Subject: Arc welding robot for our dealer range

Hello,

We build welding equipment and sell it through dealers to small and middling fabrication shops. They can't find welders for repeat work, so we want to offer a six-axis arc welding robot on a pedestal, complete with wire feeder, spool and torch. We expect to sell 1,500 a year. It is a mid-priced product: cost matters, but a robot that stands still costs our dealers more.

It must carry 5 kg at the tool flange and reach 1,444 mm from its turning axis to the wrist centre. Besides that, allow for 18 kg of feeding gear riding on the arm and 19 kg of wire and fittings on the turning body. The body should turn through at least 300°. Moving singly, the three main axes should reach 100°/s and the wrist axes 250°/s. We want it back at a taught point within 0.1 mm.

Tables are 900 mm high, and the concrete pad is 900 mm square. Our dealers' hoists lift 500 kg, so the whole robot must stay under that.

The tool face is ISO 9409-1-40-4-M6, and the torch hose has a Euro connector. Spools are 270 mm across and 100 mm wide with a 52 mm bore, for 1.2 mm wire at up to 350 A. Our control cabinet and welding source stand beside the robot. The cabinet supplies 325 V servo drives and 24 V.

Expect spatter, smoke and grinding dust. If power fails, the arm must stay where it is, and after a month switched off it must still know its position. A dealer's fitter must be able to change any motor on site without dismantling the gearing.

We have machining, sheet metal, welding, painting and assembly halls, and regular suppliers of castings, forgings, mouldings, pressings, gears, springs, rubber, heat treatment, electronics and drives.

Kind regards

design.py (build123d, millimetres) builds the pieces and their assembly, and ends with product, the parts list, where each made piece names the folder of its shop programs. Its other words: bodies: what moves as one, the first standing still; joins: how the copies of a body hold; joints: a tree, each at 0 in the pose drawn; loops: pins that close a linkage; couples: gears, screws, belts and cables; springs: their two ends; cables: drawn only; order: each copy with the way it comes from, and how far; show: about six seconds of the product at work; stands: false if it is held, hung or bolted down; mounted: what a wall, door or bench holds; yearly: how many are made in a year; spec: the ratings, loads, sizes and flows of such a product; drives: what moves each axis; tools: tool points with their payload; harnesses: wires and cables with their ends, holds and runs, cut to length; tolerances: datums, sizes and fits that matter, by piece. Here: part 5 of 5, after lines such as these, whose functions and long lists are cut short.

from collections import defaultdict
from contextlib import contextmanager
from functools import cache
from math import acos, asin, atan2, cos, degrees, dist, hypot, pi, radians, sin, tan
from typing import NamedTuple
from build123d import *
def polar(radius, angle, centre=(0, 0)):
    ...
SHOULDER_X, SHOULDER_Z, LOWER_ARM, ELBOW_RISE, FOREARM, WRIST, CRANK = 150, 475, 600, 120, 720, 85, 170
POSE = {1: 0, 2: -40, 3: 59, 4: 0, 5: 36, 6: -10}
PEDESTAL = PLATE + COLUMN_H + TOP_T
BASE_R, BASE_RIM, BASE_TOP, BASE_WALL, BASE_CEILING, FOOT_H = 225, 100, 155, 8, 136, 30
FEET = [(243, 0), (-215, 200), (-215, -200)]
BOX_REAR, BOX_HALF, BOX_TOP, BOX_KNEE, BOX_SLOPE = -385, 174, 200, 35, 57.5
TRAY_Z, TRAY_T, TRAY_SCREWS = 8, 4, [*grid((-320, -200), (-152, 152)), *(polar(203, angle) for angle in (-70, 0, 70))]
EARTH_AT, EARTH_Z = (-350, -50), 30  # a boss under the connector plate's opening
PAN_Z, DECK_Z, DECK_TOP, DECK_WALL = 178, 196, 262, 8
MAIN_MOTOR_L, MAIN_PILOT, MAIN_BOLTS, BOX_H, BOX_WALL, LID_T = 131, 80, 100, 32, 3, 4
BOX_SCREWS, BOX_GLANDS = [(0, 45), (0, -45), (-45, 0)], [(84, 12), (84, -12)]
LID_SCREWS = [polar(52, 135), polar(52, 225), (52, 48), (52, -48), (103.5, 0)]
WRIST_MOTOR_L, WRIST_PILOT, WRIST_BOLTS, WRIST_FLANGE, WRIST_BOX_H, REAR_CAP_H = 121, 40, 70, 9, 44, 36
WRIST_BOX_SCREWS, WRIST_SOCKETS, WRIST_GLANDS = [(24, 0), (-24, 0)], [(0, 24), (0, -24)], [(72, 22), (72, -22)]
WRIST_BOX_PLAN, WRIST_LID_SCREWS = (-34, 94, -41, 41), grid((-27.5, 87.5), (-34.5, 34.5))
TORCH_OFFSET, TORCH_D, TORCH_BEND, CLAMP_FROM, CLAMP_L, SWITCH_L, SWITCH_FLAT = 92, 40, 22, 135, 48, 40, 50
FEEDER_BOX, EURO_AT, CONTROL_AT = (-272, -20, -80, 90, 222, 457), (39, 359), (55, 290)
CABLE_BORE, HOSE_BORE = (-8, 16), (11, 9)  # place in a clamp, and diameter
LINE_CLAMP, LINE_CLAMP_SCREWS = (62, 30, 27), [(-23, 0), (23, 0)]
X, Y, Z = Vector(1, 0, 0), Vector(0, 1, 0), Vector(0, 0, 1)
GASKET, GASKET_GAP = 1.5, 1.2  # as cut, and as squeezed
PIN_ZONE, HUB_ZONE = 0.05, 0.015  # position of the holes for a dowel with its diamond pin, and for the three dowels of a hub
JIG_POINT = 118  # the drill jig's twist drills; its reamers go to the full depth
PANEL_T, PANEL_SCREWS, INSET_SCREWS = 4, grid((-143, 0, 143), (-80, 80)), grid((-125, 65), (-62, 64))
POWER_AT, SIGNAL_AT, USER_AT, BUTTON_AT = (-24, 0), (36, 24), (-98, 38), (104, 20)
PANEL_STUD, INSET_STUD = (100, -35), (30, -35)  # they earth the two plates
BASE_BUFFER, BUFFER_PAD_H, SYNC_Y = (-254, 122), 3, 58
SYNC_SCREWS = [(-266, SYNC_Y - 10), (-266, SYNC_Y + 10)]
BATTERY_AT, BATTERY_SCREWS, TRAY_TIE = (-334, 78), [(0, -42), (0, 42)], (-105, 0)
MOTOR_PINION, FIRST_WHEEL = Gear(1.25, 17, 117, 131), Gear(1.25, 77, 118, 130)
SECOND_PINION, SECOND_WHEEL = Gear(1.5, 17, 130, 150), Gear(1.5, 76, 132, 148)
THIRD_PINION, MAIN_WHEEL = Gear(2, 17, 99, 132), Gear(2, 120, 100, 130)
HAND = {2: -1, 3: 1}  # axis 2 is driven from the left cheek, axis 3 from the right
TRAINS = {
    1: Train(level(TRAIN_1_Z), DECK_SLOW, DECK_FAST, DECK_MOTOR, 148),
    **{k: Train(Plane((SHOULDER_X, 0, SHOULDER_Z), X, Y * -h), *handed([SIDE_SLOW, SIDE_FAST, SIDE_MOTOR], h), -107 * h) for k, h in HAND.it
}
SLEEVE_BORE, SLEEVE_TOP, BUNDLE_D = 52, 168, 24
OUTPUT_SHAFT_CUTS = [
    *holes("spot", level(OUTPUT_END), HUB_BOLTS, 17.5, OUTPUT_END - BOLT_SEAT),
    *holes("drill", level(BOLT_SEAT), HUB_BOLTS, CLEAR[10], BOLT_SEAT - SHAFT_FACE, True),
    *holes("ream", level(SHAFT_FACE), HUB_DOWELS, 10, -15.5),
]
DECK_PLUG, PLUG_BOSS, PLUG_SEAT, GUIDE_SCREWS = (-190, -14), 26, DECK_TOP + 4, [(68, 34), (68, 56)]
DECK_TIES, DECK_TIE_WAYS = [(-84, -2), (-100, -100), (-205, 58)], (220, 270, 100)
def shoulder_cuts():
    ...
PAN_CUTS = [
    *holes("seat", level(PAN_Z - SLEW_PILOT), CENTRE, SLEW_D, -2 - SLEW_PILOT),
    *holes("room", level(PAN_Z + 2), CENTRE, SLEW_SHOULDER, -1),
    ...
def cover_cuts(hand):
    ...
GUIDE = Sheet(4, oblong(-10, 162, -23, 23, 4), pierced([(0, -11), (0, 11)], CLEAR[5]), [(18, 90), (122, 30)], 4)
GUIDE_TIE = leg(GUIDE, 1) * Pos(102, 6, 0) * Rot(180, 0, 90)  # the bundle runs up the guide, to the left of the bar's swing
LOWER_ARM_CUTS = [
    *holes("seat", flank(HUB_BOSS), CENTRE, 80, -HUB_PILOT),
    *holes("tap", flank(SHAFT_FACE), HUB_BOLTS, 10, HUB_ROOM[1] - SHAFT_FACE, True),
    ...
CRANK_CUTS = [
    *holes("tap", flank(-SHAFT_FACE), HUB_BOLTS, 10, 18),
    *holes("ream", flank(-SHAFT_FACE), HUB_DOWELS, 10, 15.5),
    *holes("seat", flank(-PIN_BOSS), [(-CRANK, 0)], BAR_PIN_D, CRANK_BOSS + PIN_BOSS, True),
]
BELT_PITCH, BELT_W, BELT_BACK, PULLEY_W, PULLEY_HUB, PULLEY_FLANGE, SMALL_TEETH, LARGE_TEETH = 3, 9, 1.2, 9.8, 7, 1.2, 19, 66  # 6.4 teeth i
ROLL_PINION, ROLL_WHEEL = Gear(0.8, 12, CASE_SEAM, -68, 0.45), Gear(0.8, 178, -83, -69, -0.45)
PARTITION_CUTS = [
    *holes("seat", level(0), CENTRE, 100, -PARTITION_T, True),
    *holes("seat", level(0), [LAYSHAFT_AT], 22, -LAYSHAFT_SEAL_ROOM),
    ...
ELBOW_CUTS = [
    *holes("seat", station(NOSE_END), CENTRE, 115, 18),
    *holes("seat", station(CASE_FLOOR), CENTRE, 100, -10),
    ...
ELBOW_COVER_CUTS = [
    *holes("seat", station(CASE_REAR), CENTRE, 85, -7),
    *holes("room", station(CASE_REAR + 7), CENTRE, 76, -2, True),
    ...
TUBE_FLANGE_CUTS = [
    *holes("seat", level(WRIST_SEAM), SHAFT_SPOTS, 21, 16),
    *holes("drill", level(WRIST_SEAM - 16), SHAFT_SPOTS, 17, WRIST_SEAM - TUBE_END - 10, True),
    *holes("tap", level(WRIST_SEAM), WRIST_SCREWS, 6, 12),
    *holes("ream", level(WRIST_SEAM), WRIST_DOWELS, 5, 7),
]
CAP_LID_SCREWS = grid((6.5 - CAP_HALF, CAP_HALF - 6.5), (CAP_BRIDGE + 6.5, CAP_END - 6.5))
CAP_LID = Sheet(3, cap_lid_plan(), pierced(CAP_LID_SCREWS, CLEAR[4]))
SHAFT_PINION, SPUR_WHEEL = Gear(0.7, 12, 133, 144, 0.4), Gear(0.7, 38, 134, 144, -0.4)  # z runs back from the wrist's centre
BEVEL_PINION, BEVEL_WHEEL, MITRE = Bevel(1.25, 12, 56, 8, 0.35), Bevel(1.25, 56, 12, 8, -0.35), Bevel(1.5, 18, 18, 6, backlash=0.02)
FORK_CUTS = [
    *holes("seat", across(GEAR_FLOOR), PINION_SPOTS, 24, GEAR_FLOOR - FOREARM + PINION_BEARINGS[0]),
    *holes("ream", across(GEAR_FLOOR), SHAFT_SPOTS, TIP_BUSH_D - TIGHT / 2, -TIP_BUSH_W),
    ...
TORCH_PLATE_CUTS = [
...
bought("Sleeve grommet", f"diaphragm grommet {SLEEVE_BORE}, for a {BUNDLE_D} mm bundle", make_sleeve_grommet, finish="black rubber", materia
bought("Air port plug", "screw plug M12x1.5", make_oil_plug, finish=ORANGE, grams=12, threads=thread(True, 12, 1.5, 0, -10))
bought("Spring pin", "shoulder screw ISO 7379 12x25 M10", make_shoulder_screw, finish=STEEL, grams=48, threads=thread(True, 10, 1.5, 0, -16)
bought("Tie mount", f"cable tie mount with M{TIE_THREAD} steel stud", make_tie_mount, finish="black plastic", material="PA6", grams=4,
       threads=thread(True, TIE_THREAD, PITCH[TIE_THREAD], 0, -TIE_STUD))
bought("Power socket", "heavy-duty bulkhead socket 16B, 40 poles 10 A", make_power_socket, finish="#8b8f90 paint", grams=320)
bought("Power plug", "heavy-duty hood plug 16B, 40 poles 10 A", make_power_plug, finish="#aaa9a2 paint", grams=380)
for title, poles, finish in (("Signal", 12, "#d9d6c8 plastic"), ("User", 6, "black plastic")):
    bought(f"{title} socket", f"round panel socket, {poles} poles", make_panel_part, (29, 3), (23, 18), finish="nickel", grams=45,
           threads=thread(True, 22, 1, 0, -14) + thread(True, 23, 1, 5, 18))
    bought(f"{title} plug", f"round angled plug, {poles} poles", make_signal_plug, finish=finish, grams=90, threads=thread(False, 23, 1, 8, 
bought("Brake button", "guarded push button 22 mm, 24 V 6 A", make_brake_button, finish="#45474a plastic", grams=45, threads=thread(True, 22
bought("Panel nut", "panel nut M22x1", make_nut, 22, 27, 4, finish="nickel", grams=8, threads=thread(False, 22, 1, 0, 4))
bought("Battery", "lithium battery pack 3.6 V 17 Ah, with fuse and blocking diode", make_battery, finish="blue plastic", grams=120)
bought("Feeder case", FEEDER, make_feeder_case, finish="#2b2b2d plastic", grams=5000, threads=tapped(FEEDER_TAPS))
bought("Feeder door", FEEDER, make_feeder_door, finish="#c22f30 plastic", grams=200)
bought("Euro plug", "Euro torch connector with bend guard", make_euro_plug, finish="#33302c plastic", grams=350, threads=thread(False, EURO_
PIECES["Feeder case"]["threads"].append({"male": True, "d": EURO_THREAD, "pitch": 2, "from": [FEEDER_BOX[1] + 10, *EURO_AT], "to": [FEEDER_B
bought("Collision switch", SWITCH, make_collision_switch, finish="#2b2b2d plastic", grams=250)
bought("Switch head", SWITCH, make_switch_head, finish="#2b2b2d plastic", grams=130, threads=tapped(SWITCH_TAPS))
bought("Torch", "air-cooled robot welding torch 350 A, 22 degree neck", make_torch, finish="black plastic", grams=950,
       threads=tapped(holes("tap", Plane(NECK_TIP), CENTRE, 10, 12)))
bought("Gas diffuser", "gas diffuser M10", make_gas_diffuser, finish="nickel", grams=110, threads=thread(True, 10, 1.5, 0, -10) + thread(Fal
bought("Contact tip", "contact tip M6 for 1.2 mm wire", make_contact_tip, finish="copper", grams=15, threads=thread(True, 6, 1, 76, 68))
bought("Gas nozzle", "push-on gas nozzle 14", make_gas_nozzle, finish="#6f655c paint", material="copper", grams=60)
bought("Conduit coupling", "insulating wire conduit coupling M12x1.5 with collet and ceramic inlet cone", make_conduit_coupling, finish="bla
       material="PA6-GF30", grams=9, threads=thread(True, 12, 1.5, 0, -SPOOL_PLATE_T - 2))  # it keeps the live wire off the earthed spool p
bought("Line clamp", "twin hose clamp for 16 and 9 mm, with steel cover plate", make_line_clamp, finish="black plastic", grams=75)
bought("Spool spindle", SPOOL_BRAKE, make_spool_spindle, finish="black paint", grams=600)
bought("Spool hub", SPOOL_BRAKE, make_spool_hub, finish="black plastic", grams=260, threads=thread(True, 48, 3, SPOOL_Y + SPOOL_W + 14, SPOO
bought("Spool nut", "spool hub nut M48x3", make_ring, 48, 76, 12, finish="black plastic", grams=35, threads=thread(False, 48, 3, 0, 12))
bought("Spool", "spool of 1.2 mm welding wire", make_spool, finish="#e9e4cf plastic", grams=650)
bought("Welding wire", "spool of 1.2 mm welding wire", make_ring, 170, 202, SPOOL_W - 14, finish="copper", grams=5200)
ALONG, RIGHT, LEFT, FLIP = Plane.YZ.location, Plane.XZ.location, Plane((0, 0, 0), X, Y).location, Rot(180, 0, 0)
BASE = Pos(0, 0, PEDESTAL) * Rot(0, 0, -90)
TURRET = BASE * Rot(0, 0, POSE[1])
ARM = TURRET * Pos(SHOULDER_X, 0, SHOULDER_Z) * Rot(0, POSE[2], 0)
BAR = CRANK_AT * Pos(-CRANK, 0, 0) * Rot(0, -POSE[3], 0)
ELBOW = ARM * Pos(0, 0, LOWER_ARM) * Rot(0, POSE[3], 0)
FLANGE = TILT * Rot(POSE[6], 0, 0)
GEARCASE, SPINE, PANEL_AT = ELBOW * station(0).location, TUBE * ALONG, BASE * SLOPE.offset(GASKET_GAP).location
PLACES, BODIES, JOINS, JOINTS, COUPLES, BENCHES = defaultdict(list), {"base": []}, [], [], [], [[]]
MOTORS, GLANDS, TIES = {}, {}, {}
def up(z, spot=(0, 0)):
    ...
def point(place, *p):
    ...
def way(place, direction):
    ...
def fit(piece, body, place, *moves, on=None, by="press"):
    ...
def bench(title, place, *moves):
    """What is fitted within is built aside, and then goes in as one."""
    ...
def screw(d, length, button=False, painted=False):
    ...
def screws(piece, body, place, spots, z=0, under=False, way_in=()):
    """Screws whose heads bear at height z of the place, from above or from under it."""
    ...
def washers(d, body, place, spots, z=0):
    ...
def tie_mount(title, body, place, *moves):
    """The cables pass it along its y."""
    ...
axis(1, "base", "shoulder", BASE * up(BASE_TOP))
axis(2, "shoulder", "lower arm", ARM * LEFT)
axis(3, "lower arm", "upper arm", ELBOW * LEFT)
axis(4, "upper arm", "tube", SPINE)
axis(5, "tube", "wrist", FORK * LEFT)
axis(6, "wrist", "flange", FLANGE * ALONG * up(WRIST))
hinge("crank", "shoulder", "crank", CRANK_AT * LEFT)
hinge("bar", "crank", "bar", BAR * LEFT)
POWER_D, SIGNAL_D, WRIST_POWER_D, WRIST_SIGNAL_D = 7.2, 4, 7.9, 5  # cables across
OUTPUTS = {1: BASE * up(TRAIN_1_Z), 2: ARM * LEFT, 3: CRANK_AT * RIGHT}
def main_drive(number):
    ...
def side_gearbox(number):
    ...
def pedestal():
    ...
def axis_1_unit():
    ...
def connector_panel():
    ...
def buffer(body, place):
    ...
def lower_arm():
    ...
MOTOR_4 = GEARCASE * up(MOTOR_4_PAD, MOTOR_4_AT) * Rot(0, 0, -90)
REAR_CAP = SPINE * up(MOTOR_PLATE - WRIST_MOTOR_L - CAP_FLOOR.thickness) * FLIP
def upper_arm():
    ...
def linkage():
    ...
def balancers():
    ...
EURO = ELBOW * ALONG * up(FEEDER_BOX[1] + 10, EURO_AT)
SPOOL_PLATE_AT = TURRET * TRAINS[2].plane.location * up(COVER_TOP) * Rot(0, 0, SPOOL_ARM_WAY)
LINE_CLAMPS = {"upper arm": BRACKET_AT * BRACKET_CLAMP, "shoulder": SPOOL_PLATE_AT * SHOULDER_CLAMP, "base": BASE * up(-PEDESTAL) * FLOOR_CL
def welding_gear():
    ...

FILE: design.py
def lids():
    for number in (1, 2, 3):
        top = MOTORS[number][2] * up(MAIN_MOTOR_L + BOX_H)
        fit("Motor gasket", "shoulder", top, Z * 30)
        fit("Motor lid", "shoulder", top * up(GASKET_GAP), Z * 30)
        screws(screw(4, 12, True, True), "shoulder", top, LID_SCREWS, GASKET_GAP + LID_T)
    top = MOTOR_4 * up(WRIST_MOTOR_L + WRIST_BOX_H)
    fit("Elbow gasket", "upper arm", top, Z * 30)
    fit("Elbow box lid", "upper arm", top * up(GASKET_GAP), Z * 30)
    screws(screw(4, 12, True, True), "upper arm", top, WRIST_LID_SCREWS, GASKET_GAP + LID_T)
    for angle in (0, 180):
        top = REAR_CAP * up(REAR_CAP_H) * Rot(0, 0, angle)
        fit("Cap gasket", "tube", top, Z * 30)
        fit("Cap lid", "tube", top * up(GASKET_GAP), Z * 30)
        screws(screw(4, 12, True, True), "tube", top, CAP_LID_SCREWS, GASKET_GAP + CAP_LID.thickness)


def fittings():
    buffer("base", BASE * up(BOX_TOP + BUFFER_PAD_H, BASE_BUFFER))
    fit("Sync plate", "base", BASE * up(BOX_TOP, SYNC_SCREWS[0]) * Pos(0, 10), Z * 30)
    screws(screw(4, 8, True, True), "base", BASE, SYNC_SCREWS, BOX_TOP + 2)
    fit("Oil plug", "shoulder", TURRET * up(PLUG_SEAT, DECK_PLUG), Z * 30)
    fit("Sleeve grommet", "base", OUTPUTS[1] * up(SLEEVE_TOP), Z * 30, on="Centre sleeve-1")
    guide = TURRET * up(DECK_TOP, GUIDE_SCREWS[0]) * Pos(0, 11) * Rot(0, 0, 180)
    fit("Cable guide", "shoulder", guide, Z * 10, X * 60)
    screws(screw(5, 10, True, True), "shoulder", TURRET, GUIDE_SCREWS, DECK_TOP + GUIDE.thickness, way_in=[Z * 15, Y * -60, Z * 400])
    tie_mount("guide", "shoulder", guide * GUIDE_TIE)
    for k, (spot, angle) in enumerate(zip(DECK_TIES, DECK_TIE_WAYS)):
        tie_mount(f"deck{k}", "shoulder", TURRET * up(DECK_TOP, spot) * Rot(0, 0, angle - 90))


pedestal()
with bench("axis 1 unit", BASE, Z * 100):
    axis_1_unit()
washers(16, "base", BASE, FEET, FOOT_H)
screws(screw(16, 60), "base", BASE, FEET, FOOT_H + 3)
fittings()
side_gearbox(2)
side_gearbox(3)
lower_arm()
with bench("upper arm", ARM, Z * 200):
    upper_arm()
linkage()
for gearbox in TRAINS:
    main_drive(gearbox)
SPRINGS = balancers()
lids()
connector_panel()
welding_gear()

def copies(piece):
    shape = MAKERS[piece]()
    return [place * shape for place in PLACES[piece]]


# ---------------------------------------------------------------- wiring
# Drives, brake outputs, fuses and the stop circuit that cuts the drives are in the cabinet; the floor cables lead there.
#   325 V three-phase, one drive an axis: power socket pins 1 to 36, to motors 1 to 3 (4.5 A, 8.4 A for a second) and 4 to 6 (1 A, 1.6 A)
#   earth: the power socket's leading PE contact to a screw in the base casting and to a stud in each plate; a core in each motor's cable
#   screens: a motor cable's is crimped in with its earth core at both ends; a resolver cable's has pin 7, and is earthed on the board
#   24 V, 2.2 A for the six brakes: two cores in each motor's cable; the release button is on pins 37 and 38
#   24 V, 0.3 A and RS-485: signal socket to J1 of the measurement board, which makes its own 5 V
#   3.6 V battery, for the turn counters: J2;  resolvers 1 to 4: J3 to J6;  resolvers 5 and 6: J7
#   24 V, 4 A from the welding source: user socket to the feeder's motor and gas valve; the collision switch returns this way
def resolver_nets(number):
    return ["EXC_P", "EXC_N", f"SIN{number}_P", f"SIN{number}_N", f"COS{number}_P", f"COS{number}_N", "SCREEN"]


def motor_cores(numbers):
    cores = []
    for number in numbers:
        phase, brake = (4.5, 0.5) if number < 4 else (1, 0.25)
        leads = [(f"U{number}", "brown", phase), (f"V{number}", "black", phase), (f"W{number}", "grey", phase), ("PE", "green-yellow", 0)]
        for pin, (net, colour, amps) in enumerate([*leads, (f"BRAKE{number}", "red", brake), ("0V", "blue", brake)], 6 * number - 5):
            cores.append([net, str(pin), str(len(cores) + 1), colour, amps])
    return cores


def resolver_cores(numbers):
    nets, colours = [net for number in numbers for net in resolver_nets(number)], ["white", "brown", "green", "yellow", "grey", "pink", "black"]
    return [[net, str(k + 1), str(k + 1), colours[k % 7], 0.05] for k, net in enumerate(nets)]


def end(on, by, place, **more):
    return {"on": on, "by": by, "at": point(place), "out": way(place, Z), "row": way(place, X), **more}


def through(place, *points):
    return [point(place, *p) for p in points]


def arm_harness():
    inside, bundles = PANEL_AT * FLIP, {"tray": BUNDLE_D, "guide": BUNDLE_D, "deck0": 10, "deck1": 10, "deck2": 14, "stay": 14, "elbow1": 10, "bracket": 13}
    contacts = inside * Pos(POWER_AT[0], 0, 12 - 2 * PANEL_T)
    pins = {str(k + 1): (6 * (k % 4) - 9, 6 * (k // 4) - 27) for k in range(38)} | {"PE": (0, 35), "PE2": (0, -35)}
    ends = {
        "power": end("Power socket-1", "ferrule", contacts, pins={pin: point(contacts, *spot, 0) for pin, spot in pins.items()}),
        "earth": end("Cap screw M5x10-1", "ring M5", BASE * up(EARTH_Z + 0.6, EARTH_AT) * Plane((0, 0, 0), Z, Y).location),
        "panel earth": end("Earth stud-1", "ring M4", PANEL_AT * up(-0.5, PANEL_STUD) * Plane((0, 0, 0), -Z, -X).location),
        "inset earth": end("Earth stud-2", "ring M4", PANEL_AT * up(PANEL_T - 0.5, INSET_STUD) * Plane((0, 0, 0), -Z, Y).location),
        "user": end("User socket-1", "solder", inside * Pos(USER_AT[0], -USER_AT[1], 18 - 2 * PANEL_T), pitch=3),
        "button": end("Brake button-1", "solder", inside * Pos(BUTTON_AT[0], -BUTTON_AT[1], 18 - PANEL_T), pitch=8),
        "feeder": end("Feeder case-1", "M12 power 6", ELBOW * ALONG * up(FEEDER_BOX[0], CONTROL_AT) * FLIP),
    }
    holds = {title: {"by": name, "at": point(place, 0, 0, GLAND_L / 2), "along": way(place, Z)} for title, (name, place) in GLANDS.items()}
    holds |= {title: {"tie": name, "at": point(place, 0, 0, TIE_H + bundles.get(title, 17) / 2), "along": way(place, Y)} for title, (name, place) in TIES.items()}
    tied = [
        ["power", 295, "tray"],
        ["tray", 685, *through(BASE, (-40, -4, 50), (-6, -10, 150), (0, 4, 240), (4, 10, 274)), "guide"],
        ["guide", 280, *through(TURRET, (-25, 50, 402), (-72, 68, 355), (-56, 40, 298)), "deck0"],
        ["guide", 210, *through(TURRET, (-10, 66, 394), (-54, 64, 368), (-80, 32, 342)), "stay"],
        ["stay", 165, *through(TURRET, (-185, -6, 312)), "deck2"],
        ["guide", 345, *through(TURRET, (55, 24, 402), (120, 22, 468)), *through(ARM, (20, 28, 70)), "arm0"],
        ["arm0", 258, "arm1"],
        ["arm1", 303, *through(ARM, (45, 0, 530), (10, 0, 600)), "elbow0"],
        ["elbow0", 360, *through(ELBOW, (-112, 40, 20), (-122, 100, 80), (-150, 98, 170)), "bracket"],
    ]
    sleeved = [
        ["deck2", 150, "p1"],
        ["deck2", 165, "r1"],
        ["deck2", 310, *through(TURRET, (-130, 180, 275)), "p2"],
        ["deck2", 350, *through(TURRET, (-125, 170, 285), (-60, 190, 262)), "r2"],
        ["deck0", 110, "deck1"],
        ["deck1", 225, "p3"],
        ["deck1", 215, "r3"],
    ]
    runs = [
        *({"via": run, "cover": "ties"} for run in tied),
        *({"via": run, "cover": "orange sleeve"} for run in sleeved),
        ["user", 315, "tray"],
        ["power", 170, "button"],
        ["power", 160, "earth"],
        ["power", 160, "inset earth"],
        ["inset earth", 90, "panel earth"],
        ["elbow0", 210, *through(ELBOW, (-108, -4, 26), (-121, -30, 39), (-118, -78, 40)), "elbow1"],
        *(["elbow1", 168, title] for title in ("p4", "r4")),
        *(["bracket", 600, *through(ELBOW, (-390, 95 + y, 215), (-510, 70 + y, 190), (-470, y, 122)), title] for title, y in (("p56", 11), ("r56", -11))),
        ["bracket", 280, *through(ELBOW, (-350, 66, 205), (-385, 60, 250)), "feeder"],
    ]
    in_box, stripped = {"p": 25, "r": 29}, {"p4": 150, "r4": 135, "p5": 90, "r5": 110, "p6": 110, "r6": 90}
    wires = [
        ["RELEASE", "power.37", "button.1", "0.75 mm2 red", 2.2],
        ["BRAKES", "power.38", "button.2", "0.75 mm2 red", 2.2],
        ["PE", "power.PE", "earth.1", "1.5 mm2 green-yellow"],
        ["PE", "power.PE2", "inset earth.1", "1.5 mm2 green-yellow"],
        ["PE", "inset earth.1", "panel earth.1", "1.5 mm2 green-yellow"],
    ]
    feed = [("FEED+", "red", 4), ("FEED-", "blue", 4), ("GAS", "brown", 0.3), ("GAS_0V", "black", 0.3), ("CRASH", "white", 0.1), ("CRASH_0V", "grey", 0.1)]
    cables = [{"kind": "6x0.5 screened robot cable", "d": POWER_D, "from": "user", "to": "feeder", "cores": [[net, str(k), str(k), *rest] for k, (net, *rest) in enumerate(feed, 1)]}]
    for number, (stator, _, place) in MOTORS.items():
        for kind, main, wrist_spot, (plug, *_) in zip("pr", BOX_GLANDS, WRIST_SOCKETS, MOTOR_PLUGS):
            mouth = up(SOCKET_MOUTH, main) * FLIP * Rot(0, 0, 90) if number < 4 else up(WRIST_MOTOR_L, wrist_spot)
            ends[f"motor {kind}{number}"] = end(stator, plug, place * mouth, fitted_in_place=True, keyed="numbered by axis")
    for k, (*numbers, tail) in enumerate([(1, 240), (2, 230), (3, 225), (4, 345), (5, 6, 350)], 3):
        title, pair = "".join(map(str, numbers)), len(numbers) > 1
        ends[f"J{k}"] = {"board": "Measurement board-1", "ref": f"J{k}", "keyed": "numbered by axis"}
        runs.append([f"J{k}", tail, "tray"])
        for kind, start, cores, sold_as, d, wire in (
            ("p", "power", motor_cores(numbers), "12x0.25" if pair else "6x0.5", WRIST_POWER_D if pair else POWER_D, 0.25),
            ("r", f"J{k}", resolver_cores(numbers), f"{3 * len(numbers)}x2x0.14", WRIST_SIGNAL_D if pair else SIGNAL_D, 0.14),
        ):
            name, place = GLANDS[kind + title]
            last = f"strip {kind}{title}" if numbers[0] > 3 else f"motor {kind}{title}"
            cables.append({"kind": f"{sold_as} screened robot cable", "d": d, "from": start, "to": last, "cores": cores})
            runs.append([kind + title, 20 if numbers[0] > 3 else in_box[kind], last])
            if numbers[0] > 3:  # the jacket ends behind the gland
                ends[last] = {"by": "strip", "body": "tube" if pair else "upper arm", "at": point(place, 0, 0, -10), "along": way(place, -Z)}
                runs += [[last, stripped[f"{kind}{number}"], f"motor {kind}{number}"] for number in numbers]
                each = len(cores) // len(numbers)
                wires += [[net, f"{last}.{pin}", f"motor {kind}{numbers[i // each]}.{i % each + 1}", f"{wire} mm2 {colour} flex", amps] for i, (net, _, pin, colour, amps) in enumerate(cores)]
    return {"name": "Arm", "after": GLANDS["r3"][0], "ends": ends, "holds": holds, "runs": runs, "wires": wires, "cables": cables}


def board_lead(name, ref, length, other, nets):
    wires = [[net, f"board.{pin}", f"other.{pin}", f"AWG24 {colour}", 0.3] for pin, (net, colour) in enumerate(nets, 1)]
    ends = {"board": {"board": "Measurement board-1", "ref": ref}, "other": other}
    return {"name": name, "after": TIES["tray"][0], "ends": ends, "runs": [{"via": ["board", length, "other"], "cover": "twisted"}], "wires": wires}


def lead(name, kind, d, amps, start, finish, *route):
    return {"name": name, "ends": {"a": start, "b": finish}, "runs": [["a", *route, "b"]], "cables": [{"kind": kind, "d": d, "from": "a", "to": "b", "amps": amps}]}


def floor_cable(name, kind, d, amps, by, spot, drop, height, length):
    exit_at = PANEL_AT * up(2 * PANEL_T + height, (spot[0], spot[1] - drop)) * RIGHT
    floor = {"by": "open", "at": point(BASE, -720, -spot[0], d / 2 - PEDESTAL), "out": way(BASE, X)}
    return lead(f"{name} floor cable", kind, d, amps, end(f"{name} socket-1", by, exit_at, drawn=f"{name} plug-1", amps=10), floor, length)


HARNESSES = [
    arm_harness(),
    board_lead("Link", "J1", 175, end("Signal socket-1", "solder", PANEL_AT * up(2 * PANEL_T - 18, SIGNAL_AT) * FLIP, pitch=3), zip(["+24V", "GND", "BUS_A", "BUS_B"], ["red", "black", "green", "yellow"])),
    board_lead("Battery lead", "J2", 100, end("Battery-1", "lead", BASE * up(TRAY_Z + 36, BATTERY_AT), pitch=3), [("VBAT", "red"), ("GND", "black")]),
    floor_cable("Power", "grey motor cable", 20, 4.5, "heavy-duty", POWER_AT, HOOD_GLAND, HOOD_EXIT, 640),
    floor_cable("Signal", "grey screened signal cable", 9, 0.3, "M23 12", SIGNAL_AT, 52, 45, 710),
    floor_cable("User", "black control cable", 8, 4, "M23 6", USER_AT, 52, 45, 725),
    # The collision switch's two cores run on inside the torch's hose, from the first of these leads to the second.
    lead("Switch lead", "2x0.25 cable", 4, 0.1, end("Collision switch-1", "lead", FLANGE * ALONG * up(WRIST + 3, (0, 40)) * FLIP),
         end("Torch-1", "lead", FLANGE * Pos(52, 0, TORCH_OFFSET - 17) * FLIP), 58),
    lead("Torch control lead", "2x0.5 cable", 6, 0.1, end("Euro plug-1", "lead", EURO * Rot(0, 0, -53) * ALONG * up(22, (0, 50))),
         end("Feeder case-1", "lead", ELBOW * Pos(-35, 90, 290) * LEFT * Rot(-70, 0, 0)), 335, *through(ELBOW, (35, 140, 230), (15, 142, 177), (-10, 112, 205))),
]
WIRE_INLET, CONDUIT_END = ELBOW * ALONG * up(FEEDER_BOX[0] - 22, EURO_AT), SPOOL_PLATE_AT * CONDUIT_SEAT * up(COUPLING_L)


def hanging(body, place, *points):
    return [[body, p] for p in through(place, *points)]


WIRE_GUIDE = {"d": CONDUIT_D, "finish": "#6f6a5c plastic", "through": [  # 2 m, from the coupling on the spool plate to the collet in the feeder's inlet
    ["shoulder", point(CONDUIT_END), way(CONDUIT_END, Z)],
    *hanging("shoulder", TURRET, (-240, 430, 480), (-305, 570, 540), (-375, 590, 625), (-465, 540, 660), (-590, 470, 620), (-730, 370, 650)),
    *hanging("upper arm", ELBOW, (-590, 150, -120), (-520, 70, 250)),
    ["upper arm", point(WIRE_INLET), way(WIRE_INLET, Z)],
]}

FLOOR_LOOP = [(angle, rise - PEDESTAL) for angle, rise in ((180, 70), (120, 14), (60, 9), (0, 12), (-55, 28))]


def supply_line(inlet, bore):
    """From an inlet of the feeder through the three clamps, and on to the welding source.
    A bight of 1.85 m gives way to axes 2 and 3, and a loop of 2.1 m that lies on the floor to axis 1."""
    (spot, _, length), (aside, d) = inlet, bore
    start, beside, floor = ELBOW * ALONG * up(FEEDER_BOX[0] - length, spot) * FLIP, Pos(0, aside), d / 2 - PEDESTAL
    clamped = {body: [[body, point(place, aside, side * LINE_CLAMP[1] / 2, LINE_CLAMP[2] / 2), way(place, Y)] for side in (-1, 1)] for body, place in LINE_CLAMPS.items()}
    return {"d": d, "finish": "black rubber", "through": [
        ["upper arm", point(start), way(start, Z)],
        *clamped["upper arm"],
        *hanging("upper arm", ELBOW * beside, (-580, 0, 150), (-560, 90, -130)),
        *hanging("shoulder", TURRET * beside, (-750, 170, 540), (-570, 240, 400), (-390, 275, 560), (-255, 275, 660)),
        *clamped["shoulder"],
        *hanging("shoulder", TURRET * beside, (-150, 330, 270)),
        *hanging("base", BASE, (aside - 190, 420, -150), *((*polar(220 - aside, angle, (40, 580)), z) for angle, z in FLOOR_LOOP)),
        *clamped["base"],
        *hanging("base", BASE * beside, (-260, 345, -415)),
        ["base", point(BASE, -720, 360 + aside, floor), way(BASE, -X)],
    ]}


WELDING_CABLE, GAS_HOSE = supply_line(CURRENT_INLET, CABLE_BORE), supply_line(GAS_INLET, HOSE_BORE)
TORCH_HOSE = {"d": 17, "finish": "black rubber", "through": [  # sold with the torch: the wire's liner, in a jacket that brings gas and current
    ["upper arm", point(EURO * GUARD_END), way(EURO * GUARD_END, Z)],
    *(["upper arm", p] for p in through(ELBOW, (400, 206, 280), (520, 277, 207), (600, 289, 146), (660, 187, 172))),
    ["torch", point(FLANGE, TORCH_REAR - 48, 45, TORCH_OFFSET - 5)],
    ["torch", point(FLANGE, TORCH_REAR, 0, TORCH_OFFSET), way(FLANGE, X)],
]}

MAIN_RATIO = MAIN_WHEEL.teeth * SECOND_WHEEL.teeth * FIRST_WHEEL.teeth / (THIRD_PINION.teeth * SECOND_PINION.teeth * MOTOR_PINION.teeth)
ROLL_RATIO = LARGE_TEETH * ROLL_WHEEL.teeth / (SMALL_TEETH * ROLL_PINION.teeth)
WRIST_RATIO = LARGE_TEETH * SPUR_WHEEL.teeth * BEVEL_WHEEL.teeth / (SMALL_TEETH * SHAFT_PINION.teeth * BEVEL_PINION.teeth)


def drive(number, ratio, efficiency, motor_rated, motor_peak, **more):
    """The motor's torques are those that the cabinet's current limits allow, N m."""
    speed = 120 if number < 4 else 280
    torques = {"rated": round(motor_rated * ratio * efficiency), "peak": round(motor_peak * ratio * efficiency)}
    return {"joint": f"axis {number}", "by": list(MOTORS[number][:2]), **torques, "speed": speed, "brake": True, **more}


def reamed(cuts, zone):
    """The tolerances of a piece's reamed holes."""
    middles = [cut.at + cut.along * cut.depth / 2 for cut in cuts if cut.kind == "ream"]
    return {"features": [{"at": point(Pos(middle)), "size": "H7", "position": zone} for middle in middles]}


HUBS = {"Output shaft": OUTPUT_SHAFT_CUTS, "Lower arm": [cut for cut in LOWER_ARM_CUTS if cut.point != JIG_POINT], "Crank": CRANK_CUTS}
PINNED = {
    "Shoulder housing": shoulder_cuts(), "Gear pan": PAN_CUTS, "Left cover": cover_cuts(HAND[2]), "Right cover": cover_cuts(HAND[3]),
    "Elbow housing": ELBOW_CUTS, "Elbow partition": PARTITION_CUTS, "Elbow cover": ELBOW_COVER_CUTS,
    "Tube flange": TUBE_FLANGE_CUTS, "Wrist fork": FORK_CUTS, "Torch plate": TORCH_PLATE_CUTS, "Torch clamp": CLAMP_CUTS,
}


def move(seconds, *angles, spool=0, **more):
    return {"move": {f"axis {k}": angle - POSE[k] for k, angle in enumerate(angles, 1)} | {"spool": spool}, "seconds": seconds, **more}


if __name__ == "__main__":
    assembly = Compound(children=[
        *copies("Floor plate"),  # Floor plate
        *copies("Column"),  # Column
        *copies("Gusset"),  # Gusset
        *copies("Top plate"),  # Top plate
        *copies("Guide sleeve"),  # Guide sleeve
        *copies("Shoulder housing"),  # Shoulder housing
        *copies("Lip seal 60x80x8"),  # Lip seal 60x80x8
        *copies("Eccentric bush"),  # Eccentric bush
        *copies("Bearing 6005 inner"),  # Bearing 6005 inner
        *copies("Bearing 6005 outer"),  # Bearing 6005 outer
        *copies("Bearing 6002 inner"),  # Bearing 6002 inner
        *copies("Bearing 6002 outer"),  # Bearing 6002 outer
        *copies("Bearing 6005 2RS inner"),  # Bearing 6005 2RS inner
        *copies("Bearing 6005 2RS outer"),  # Bearing 6005 2RS outer
        *copies("Bearing 6002 2RS inner"),  # Bearing 6002 2RS inner
        *copies("Bearing 6002 2RS outer"),  # Bearing 6002 2RS outer
        *copies("Slow shaft"),  # Slow shaft
        *copies("Key 8x7x14"),  # Key 8x7x14
        *copies("Second wheel"),  # Second wheel
        *copies("Fast shaft"),  # Fast shaft
        *copies("Key 6x6x10"),  # Key 6x6x10
        *copies("First wheel"),  # First wheel
        *copies("Fixed wheel"),  # Fixed wheel
        *copies("Centre sleeve"),  # Centre sleeve
        *copies("Dowel 8x20"),  # Dowel 8x20
        *copies("Gear pan"),  # Gear pan
        *copies("Shim 52"),  # Shim 52
        *copies("Shim 32"),  # Shim 32
        *copies("Lip seal 130x150x10"),  # Lip seal 130x150x10
        *copies("Cap screw M8x25"),  # Cap screw M8x25
        *copies("Main bearing inner"),  # Main bearing inner
        *copies("Main bearing outer"),  # Main bearing outer
        *copies("Base"),  # Base
        *copies("Turn stop pin"),  # Turn stop pin
        *copies("Stop sleeve"),  # Stop sleeve
        *copies("Toothed washer M5"),  # Toothed washer M5
        *copies("Cap screw M5x10"),  # Cap screw M5x10
        *copies("Painted button screw M5x8"),  # Painted button screw M5x8
        *copies("Cap screw M8x60"),  # Cap screw M8x60
        *copies("Board tray"),  # Board tray
        *copies("Standoff"),  # Standoff
        *copies("Measurement board"),  # Measurement board
        *copies("Cap screw M3x6"),  # Cap screw M3x6
        *copies("Battery"),  # Battery
        *copies("Button screw M4x6"),  # Button screw M4x6
        *copies("Drain plug"),  # Drain plug
        *copies("Tie mount"),  # Tie mount
        *copies("Button screw M5x12"),  # Button screw M5x12
        *copies("Washer M16"),  # Washer M16
        *copies("Cap screw M16x60"),  # Cap screw M16x60
        *copies("Buffer"),  # Buffer
        *copies("Buffer sleeve"),  # Buffer sleeve
        *copies("Button screw M6x14"),  # Button screw M6x14
        *copies("Sync plate"),  # Sync plate
        *copies("Painted button screw M4x8"),  # Painted button screw M4x8
        *copies("Oil plug"),  # Oil plug
        *copies("Sleeve grommet"),  # Sleeve grommet
        *copies("Cable guide"),  # Cable guide
        *copies("Painted button screw M5x10"),  # Painted button screw M5x10
        *copies("Lip seal 80x100x7"),  # Lip seal 80x100x7
        *copies("Bearing 6917 inner"),  # Bearing 6917 inner
        *copies("Bearing 6917 outer"),  # Bearing 6917 outer
        *copies("Output shaft"),  # Output shaft
        *copies("Key 12x8x25"),  # Key 12x8x25
        *copies("Output wheel"),  # Output wheel
        *copies("Bearing 6916 inner"),  # Bearing 6916 inner
        *copies("Bearing 6916 outer"),  # Bearing 6916 outer
        *copies("Shim 110"),  # Shim 110
        *copies("Diamond pin 8x20"),  # Diamond pin 8x20
        *copies("Left cover"),  # Left cover
        *copies("Painted cap screw M8x35"),  # Painted cap screw M8x35
        *copies("Lifting eye"),  # Lifting eye
        *copies("Painted cap screw M6x16"),  # Painted cap screw M6x16
        *copies("Spring roller"),  # Spring roller
        *copies("Spring pin"),  # Spring pin
        *copies("Right cover"),  # Right cover
        *copies("Stop pad"),  # Stop pad
        *copies("Lower arm"),  # Lower arm
        *copies("Bearing 6816 inner"),  # Bearing 6816 inner
        *copies("Bearing 6816 outer"),  # Bearing 6816 outer
        *copies("Segment dowel"),  # Segment dowel
        *copies("Sync segment"),  # Sync segment
        *copies("Painted cap screw M5x16"),  # Painted cap screw M5x16
        *copies("Damper strap"),  # Damper strap
        *copies("Bar damper"),  # Bar damper
        *copies("Hub dowel"),  # Hub dowel
        *copies("Crank"),  # Crank
        *copies("Bar pin"),  # Bar pin
        *copies("Pin washer"),  # Pin washer
        *copies("Cap screw M10x130"),  # Cap screw M10x130
        *copies("End cap 110"),  # End cap 110
        *copies("Elbow housing"),  # Elbow housing
        *copies("End cap 40"),  # End cap 40
        *copies("Bearing 32005 inner"),  # Bearing 32005 inner
        *copies("Bearing 32005 outer"),  # Bearing 32005 outer
        *copies("Sealing disc"),  # Sealing disc
        *copies("Tube spindle"),  # Tube spindle
        *copies("Arm tube"),  # Arm tube
        *copies("Tube flange"),  # Tube flange
        *copies("Bearing 6818 inner"),  # Bearing 6818 inner
        *copies("Bearing 6818 outer"),  # Bearing 6818 outer
        *copies("Shim 86"),  # Shim 86
        *copies("Tube spacer"),  # Tube spacer
        *copies("Dowel 5x12"),  # Dowel 5x12
        *copies("Elbow partition"),  # Elbow partition
        *copies("Lip seal 85x100x6"),  # Lip seal 85x100x6
        *copies("Bearing 6801 inner"),  # Bearing 6801 inner
        *copies("Bearing 6801 outer"),  # Bearing 6801 outer
        *copies("Lip seal 14x22x5"),  # Lip seal 14x22x5
        *copies("Layshaft"),  # Layshaft
        *copies("Key 2x2x10"),  # Key 2x2x10
        *copies("Shaft pulley"),  # Shaft pulley
        *copies("Belt"),  # Belt
        *copies("Cap screw M5x20"),  # Cap screw M5x20
        *copies("Wrist stator"),  # Wrist stator
        *copies("Wrist rotor"),  # Wrist rotor
        *copies("Wrist brake"),  # Wrist brake
        *copies("Wrist resolver"),  # Wrist resolver
        *copies("Motor pulley"),  # Motor pulley
        *copies("Set screw"),  # Set screw
        *copies("Washer M4"),  # Washer M4
        *copies("Painted cap screw M4x16"),  # Painted cap screw M4x16
        *copies("End cap 26"),  # End cap 26
        *copies("Key 8x7x12"),  # Key 8x7x12
        *copies("Tube wheel"),  # Tube wheel
        *copies("Stop pin"),  # Stop pin
        *copies("Lock nut"),  # Lock nut
        *copies("Elbow cover"),  # Elbow cover
        *copies("Shim 22"),  # Shim 22
        *copies("Bearing 608 inner"),  # Bearing 608 inner
        *copies("Bearing 608 outer"),  # Bearing 608 outer
        *copies("Lip seal 70x85x7"),  # Lip seal 70x85x7
        *copies("Painted cap screw M4x25"),  # Painted cap screw M4x25
        *copies("Drive housing"),  # Drive housing
        *copies("Drive shaft"),  # Drive shaft
        *copies("Spacer sleeve 23"),  # Spacer sleeve 23
        *copies("Spacer sleeve 9"),  # Spacer sleeve 9
        *copies("Motor plate"),  # Motor plate
        *copies("Flange brake"),  # Flange brake
        *copies("End cap 32"),  # End cap 32
        *copies("Painted cap screw M5x10"),  # Painted cap screw M5x10
        *copies("Wrist fork"),  # Wrist fork
        *copies("Tilt body"),  # Tilt body
        *copies("Flange shaft"),  # Flange shaft
        *copies("Shim 23"),  # Shim 23
        *copies("Bearing 6804 inner"),  # Bearing 6804 inner
        *copies("Bearing 6804 outer"),  # Bearing 6804 outer
        *copies("Flange spacer"),  # Flange spacer
        *copies("Bearing 6904 inner"),  # Bearing 6904 inner
        *copies("Bearing 6904 outer"),  # Bearing 6904 outer
        *copies("Key 5x5x8"),  # Key 5x5x8
        *copies("Tool flange"),  # Tool flange
        *copies("End washer"),  # End washer
        *copies("Button screw M6x12"),  # Button screw M6x12
        *copies("Grease nipple"),  # Grease nipple
        *copies("Needle bush"),  # Needle bush
        *copies("Tilt shaft"),  # Tilt shaft
        *copies("Trunnion spacer"),  # Trunnion spacer
        *copies("Bevel pinion"),  # Bevel pinion
        *copies("Needle bearing"),  # Needle bearing
        *copies("Pinion spacer"),  # Pinion spacer
        *copies("Bearing 6901 inner"),  # Bearing 6901 inner
        *copies("Bearing 6901 outer"),  # Bearing 6901 outer
        *copies("Key 3x3x8"),  # Key 3x3x8
        *copies("Circlip 24"),  # Circlip 24
        *copies("Spur wheel"),  # Spur wheel
        *copies("Bevel wheel"),  # Bevel wheel
        *copies("Prong cover"),  # Prong cover
        *copies("Painted cap screw M3x10"),  # Painted cap screw M3x10
        *copies("Cross shaft"),  # Cross shaft
        *copies("Cap screw M6x50"),  # Cap screw M6x50
        *copies("Elbow box"),  # Elbow box
        *copies("Cap screw M4x10"),  # Cap screw M4x10
        *copies("Gland 72"),  # Gland 72
        *copies("Gland 40"),  # Gland 40
        *copies("Cap floor"),  # Cap floor
        *copies("Rear cap"),  # Rear cap
        *copies("Painted button screw M4x12"),  # Painted button screw M4x12
        *copies("Gland 79"),  # Gland 79
        *copies("Gland 50"),  # Gland 50
        *copies("Elbow shim"),  # Elbow shim
        *copies("Elbow pin"),  # Elbow pin
        *copies("Parallel bar"),  # Parallel bar
        *copies("Lip seal 28x40x5"),  # Lip seal 28x40x5
        *copies("Bearing 20204 inner"),  # Bearing 20204 inner
        *copies("Bearing 20204 outer"),  # Bearing 20204 outer
        *copies("Circlip 47"),  # Circlip 47
        *copies("End cap 47"),  # End cap 47
        *copies("Main stator"),  # Main stator
        *copies("Main rotor"),  # Main rotor
        *copies("Main brake"),  # Main brake
        *copies("Main resolver"),  # Main resolver
        *copies("Motor pinion"),  # Motor pinion
        *copies("Motor O-ring"),  # Motor O-ring
        *copies("Cable stay"),  # Cable stay
        *copies("Painted cap screw M6x20"),  # Painted cap screw M6x20
        *copies("Motor box"),  # Motor box
        *copies("Balancing spring"),  # Balancing spring
        *copies("Motor gasket"),  # Motor gasket
        *copies("Motor lid"),  # Motor lid
        *copies("Elbow gasket"),  # Elbow gasket
        *copies("Elbow box lid"),  # Elbow box lid
        *copies("Cap gasket"),  # Cap gasket
        *copies("Cap lid"),  # Cap lid
        *copies("Panel gasket"),  # Panel gasket
        *copies("Connector plate"),  # Connector plate
        *copies("Earth stud"),  # Earth stud
        *copies("Toothed washer M4"),  # Toothed washer M4
        *copies("Nut M4"),  # Nut M4
        *copies("Socket plate"),  # Socket plate
        *copies("Air port plug"),  # Air port plug
        *copies("Blanking plate"),  # Blanking plate
        *copies("Painted button screw M3x5"),  # Painted button screw M3x5
        *copies("Power socket"),  # Power socket
        *copies("Button screw M4x8"),  # Button screw M4x8
        *copies("Signal socket"),  # Signal socket
        *copies("Panel nut"),  # Panel nut
        *copies("User socket"),  # User socket
        *copies("Brake button"),  # Brake button
        *copies("Painted button screw M5x12"),  # Painted button screw M5x12
        *copies("Power plug"),  # Power plug
        *copies("Signal plug"),  # Signal plug
        *copies("User plug"),  # User plug
        *copies("Bracket stay"),  # Bracket stay
        *copies("Feeder bracket"),  # Feeder bracket
        *copies("Cap screw M6x12"),  # Cap screw M6x12
        *copies("Feeder case"),  # Feeder case
        *copies("Feeder door"),  # Feeder door
        *copies("Euro plug"),  # Euro plug
        *copies("Dowel 6x12"),  # Dowel 6x12
        *copies("Collision switch"),  # Collision switch
        *copies("Switch head"),  # Switch head
        *copies("Cap screw M6x20"),  # Cap screw M6x20
        *copies("Torch plate"),  # Torch plate
        *copies("Diamond pin 5x12"),  # Diamond pin 5x12
        *copies("Torch clamp"),  # Torch clamp
        *copies("Torch"),  # Torch
        *copies("Gas diffuser"),  # Gas diffuser
        *copies("Contact tip"),  # Contact tip
        *copies("Gas nozzle"),  # Gas nozzle
        *copies("Cap screw M4x16"),  # Cap screw M4x16
        *copies("Spool plate"),  # Spool plate

        *copies("Cap screw M8x20"),  # Cap screw M8x20
        *copies("Spool spindle"),  # Spool spindle
        *copies("Spool hub"),  # Spool hub
        *copies("Cap screw M8x16"),  # Cap screw M8x16
        *copies("Spool"),  # Spool
        *copies("Welding wire"),  # Welding wire
        *copies("Spool nut"),  # Spool nut
        *copies("Conduit coupling"),  # Conduit coupling
        *copies("Line clamp"),  # Line clamp
        *copies("Cap screw M6x35"),  # Cap screw M6x35
    ])

product = {
    "name": "Six-axis arc welding robot",
    "yearly": 1500,
    "pieces": PIECES,
    "bodies": BODIES,
    "joins": JOINS,
    "joints": JOINTS,
    "loops": [{"between": ["bar", "upper arm"], "at": point(BAR, 0, 0, LOWER_ARM), "axis": way(BAR, Y)}],
    "couples": COUPLES,
    "springs": SPRINGS,
    "drives": [
        drive(1, MAIN_RATIO, 0.9, 3.2, 3.8),
        drive(2, MAIN_RATIO, 0.9, 3.2, 6),  # the two springs take 360 N m off it at full lean
        drive(3, MAIN_RATIO, 0.9, 3.2, 3.8, **{"with": "axis 2"}),
        drive(4, ROLL_RATIO, 0.9, 0.48, 0.78),
        drive(5, WRIST_RATIO, 0.85, 0.48, 0.69),
        drive(6, WRIST_RATIO, 0.8, 0.2, 0.3, **{"with": "axis 5"}),  # held to what the mitres bear
    ],
    "tools": [{"on": "Tool flange-1", "at": point(FLANGE, WRIST, 0, 0), "payload_kg": 5}],
    "harnesses": HARNESSES,
    "cables": [WIRE_GUIDE, WELDING_CABLE, GAS_HOSE, TORCH_HOSE],
    "tolerances": {
        **{piece: reamed(cuts, HUB_ZONE) for piece, cuts in HUBS.items()},
        **{piece: reamed(cuts, PIN_ZONE) for piece, cuts in PINNED.items()},
        "together": [["Lower arm", "Sync segment"]],
    },
    "order": BENCHES[0],
    "show": [
        move(1.6, -50, 20, 5, 40, 45, -70),
        move(0.6, -40, 30, 2, 30, 35, -60),
        move(1.3, 0, 12, 28, 0, 25, 0, spool=60, steady=True),
        move(1.3, 40, 30, 2, -30, 35, 60, spool=120, steady=True),
        move(0.9, 60, 0, -15, -60, -40, 120, spool=120),
        move(1.3, *POSE.values(), spool=120),
    ],
    "stands": False,
    "mounted": ["Floor plate-1"],
    "spec": {
        "grams": 378000,
        "mates": [["Tool flange-1", "PCD 40"]],
        "loads": [{"on": name, "newtons": round(9.81 * kg), "way": [0, 0, -1]} for name, kg in (("Tool flange-1", 5), ("Feeder bracket-1", 18), ("Spool plate-1", 19))],
    },
}
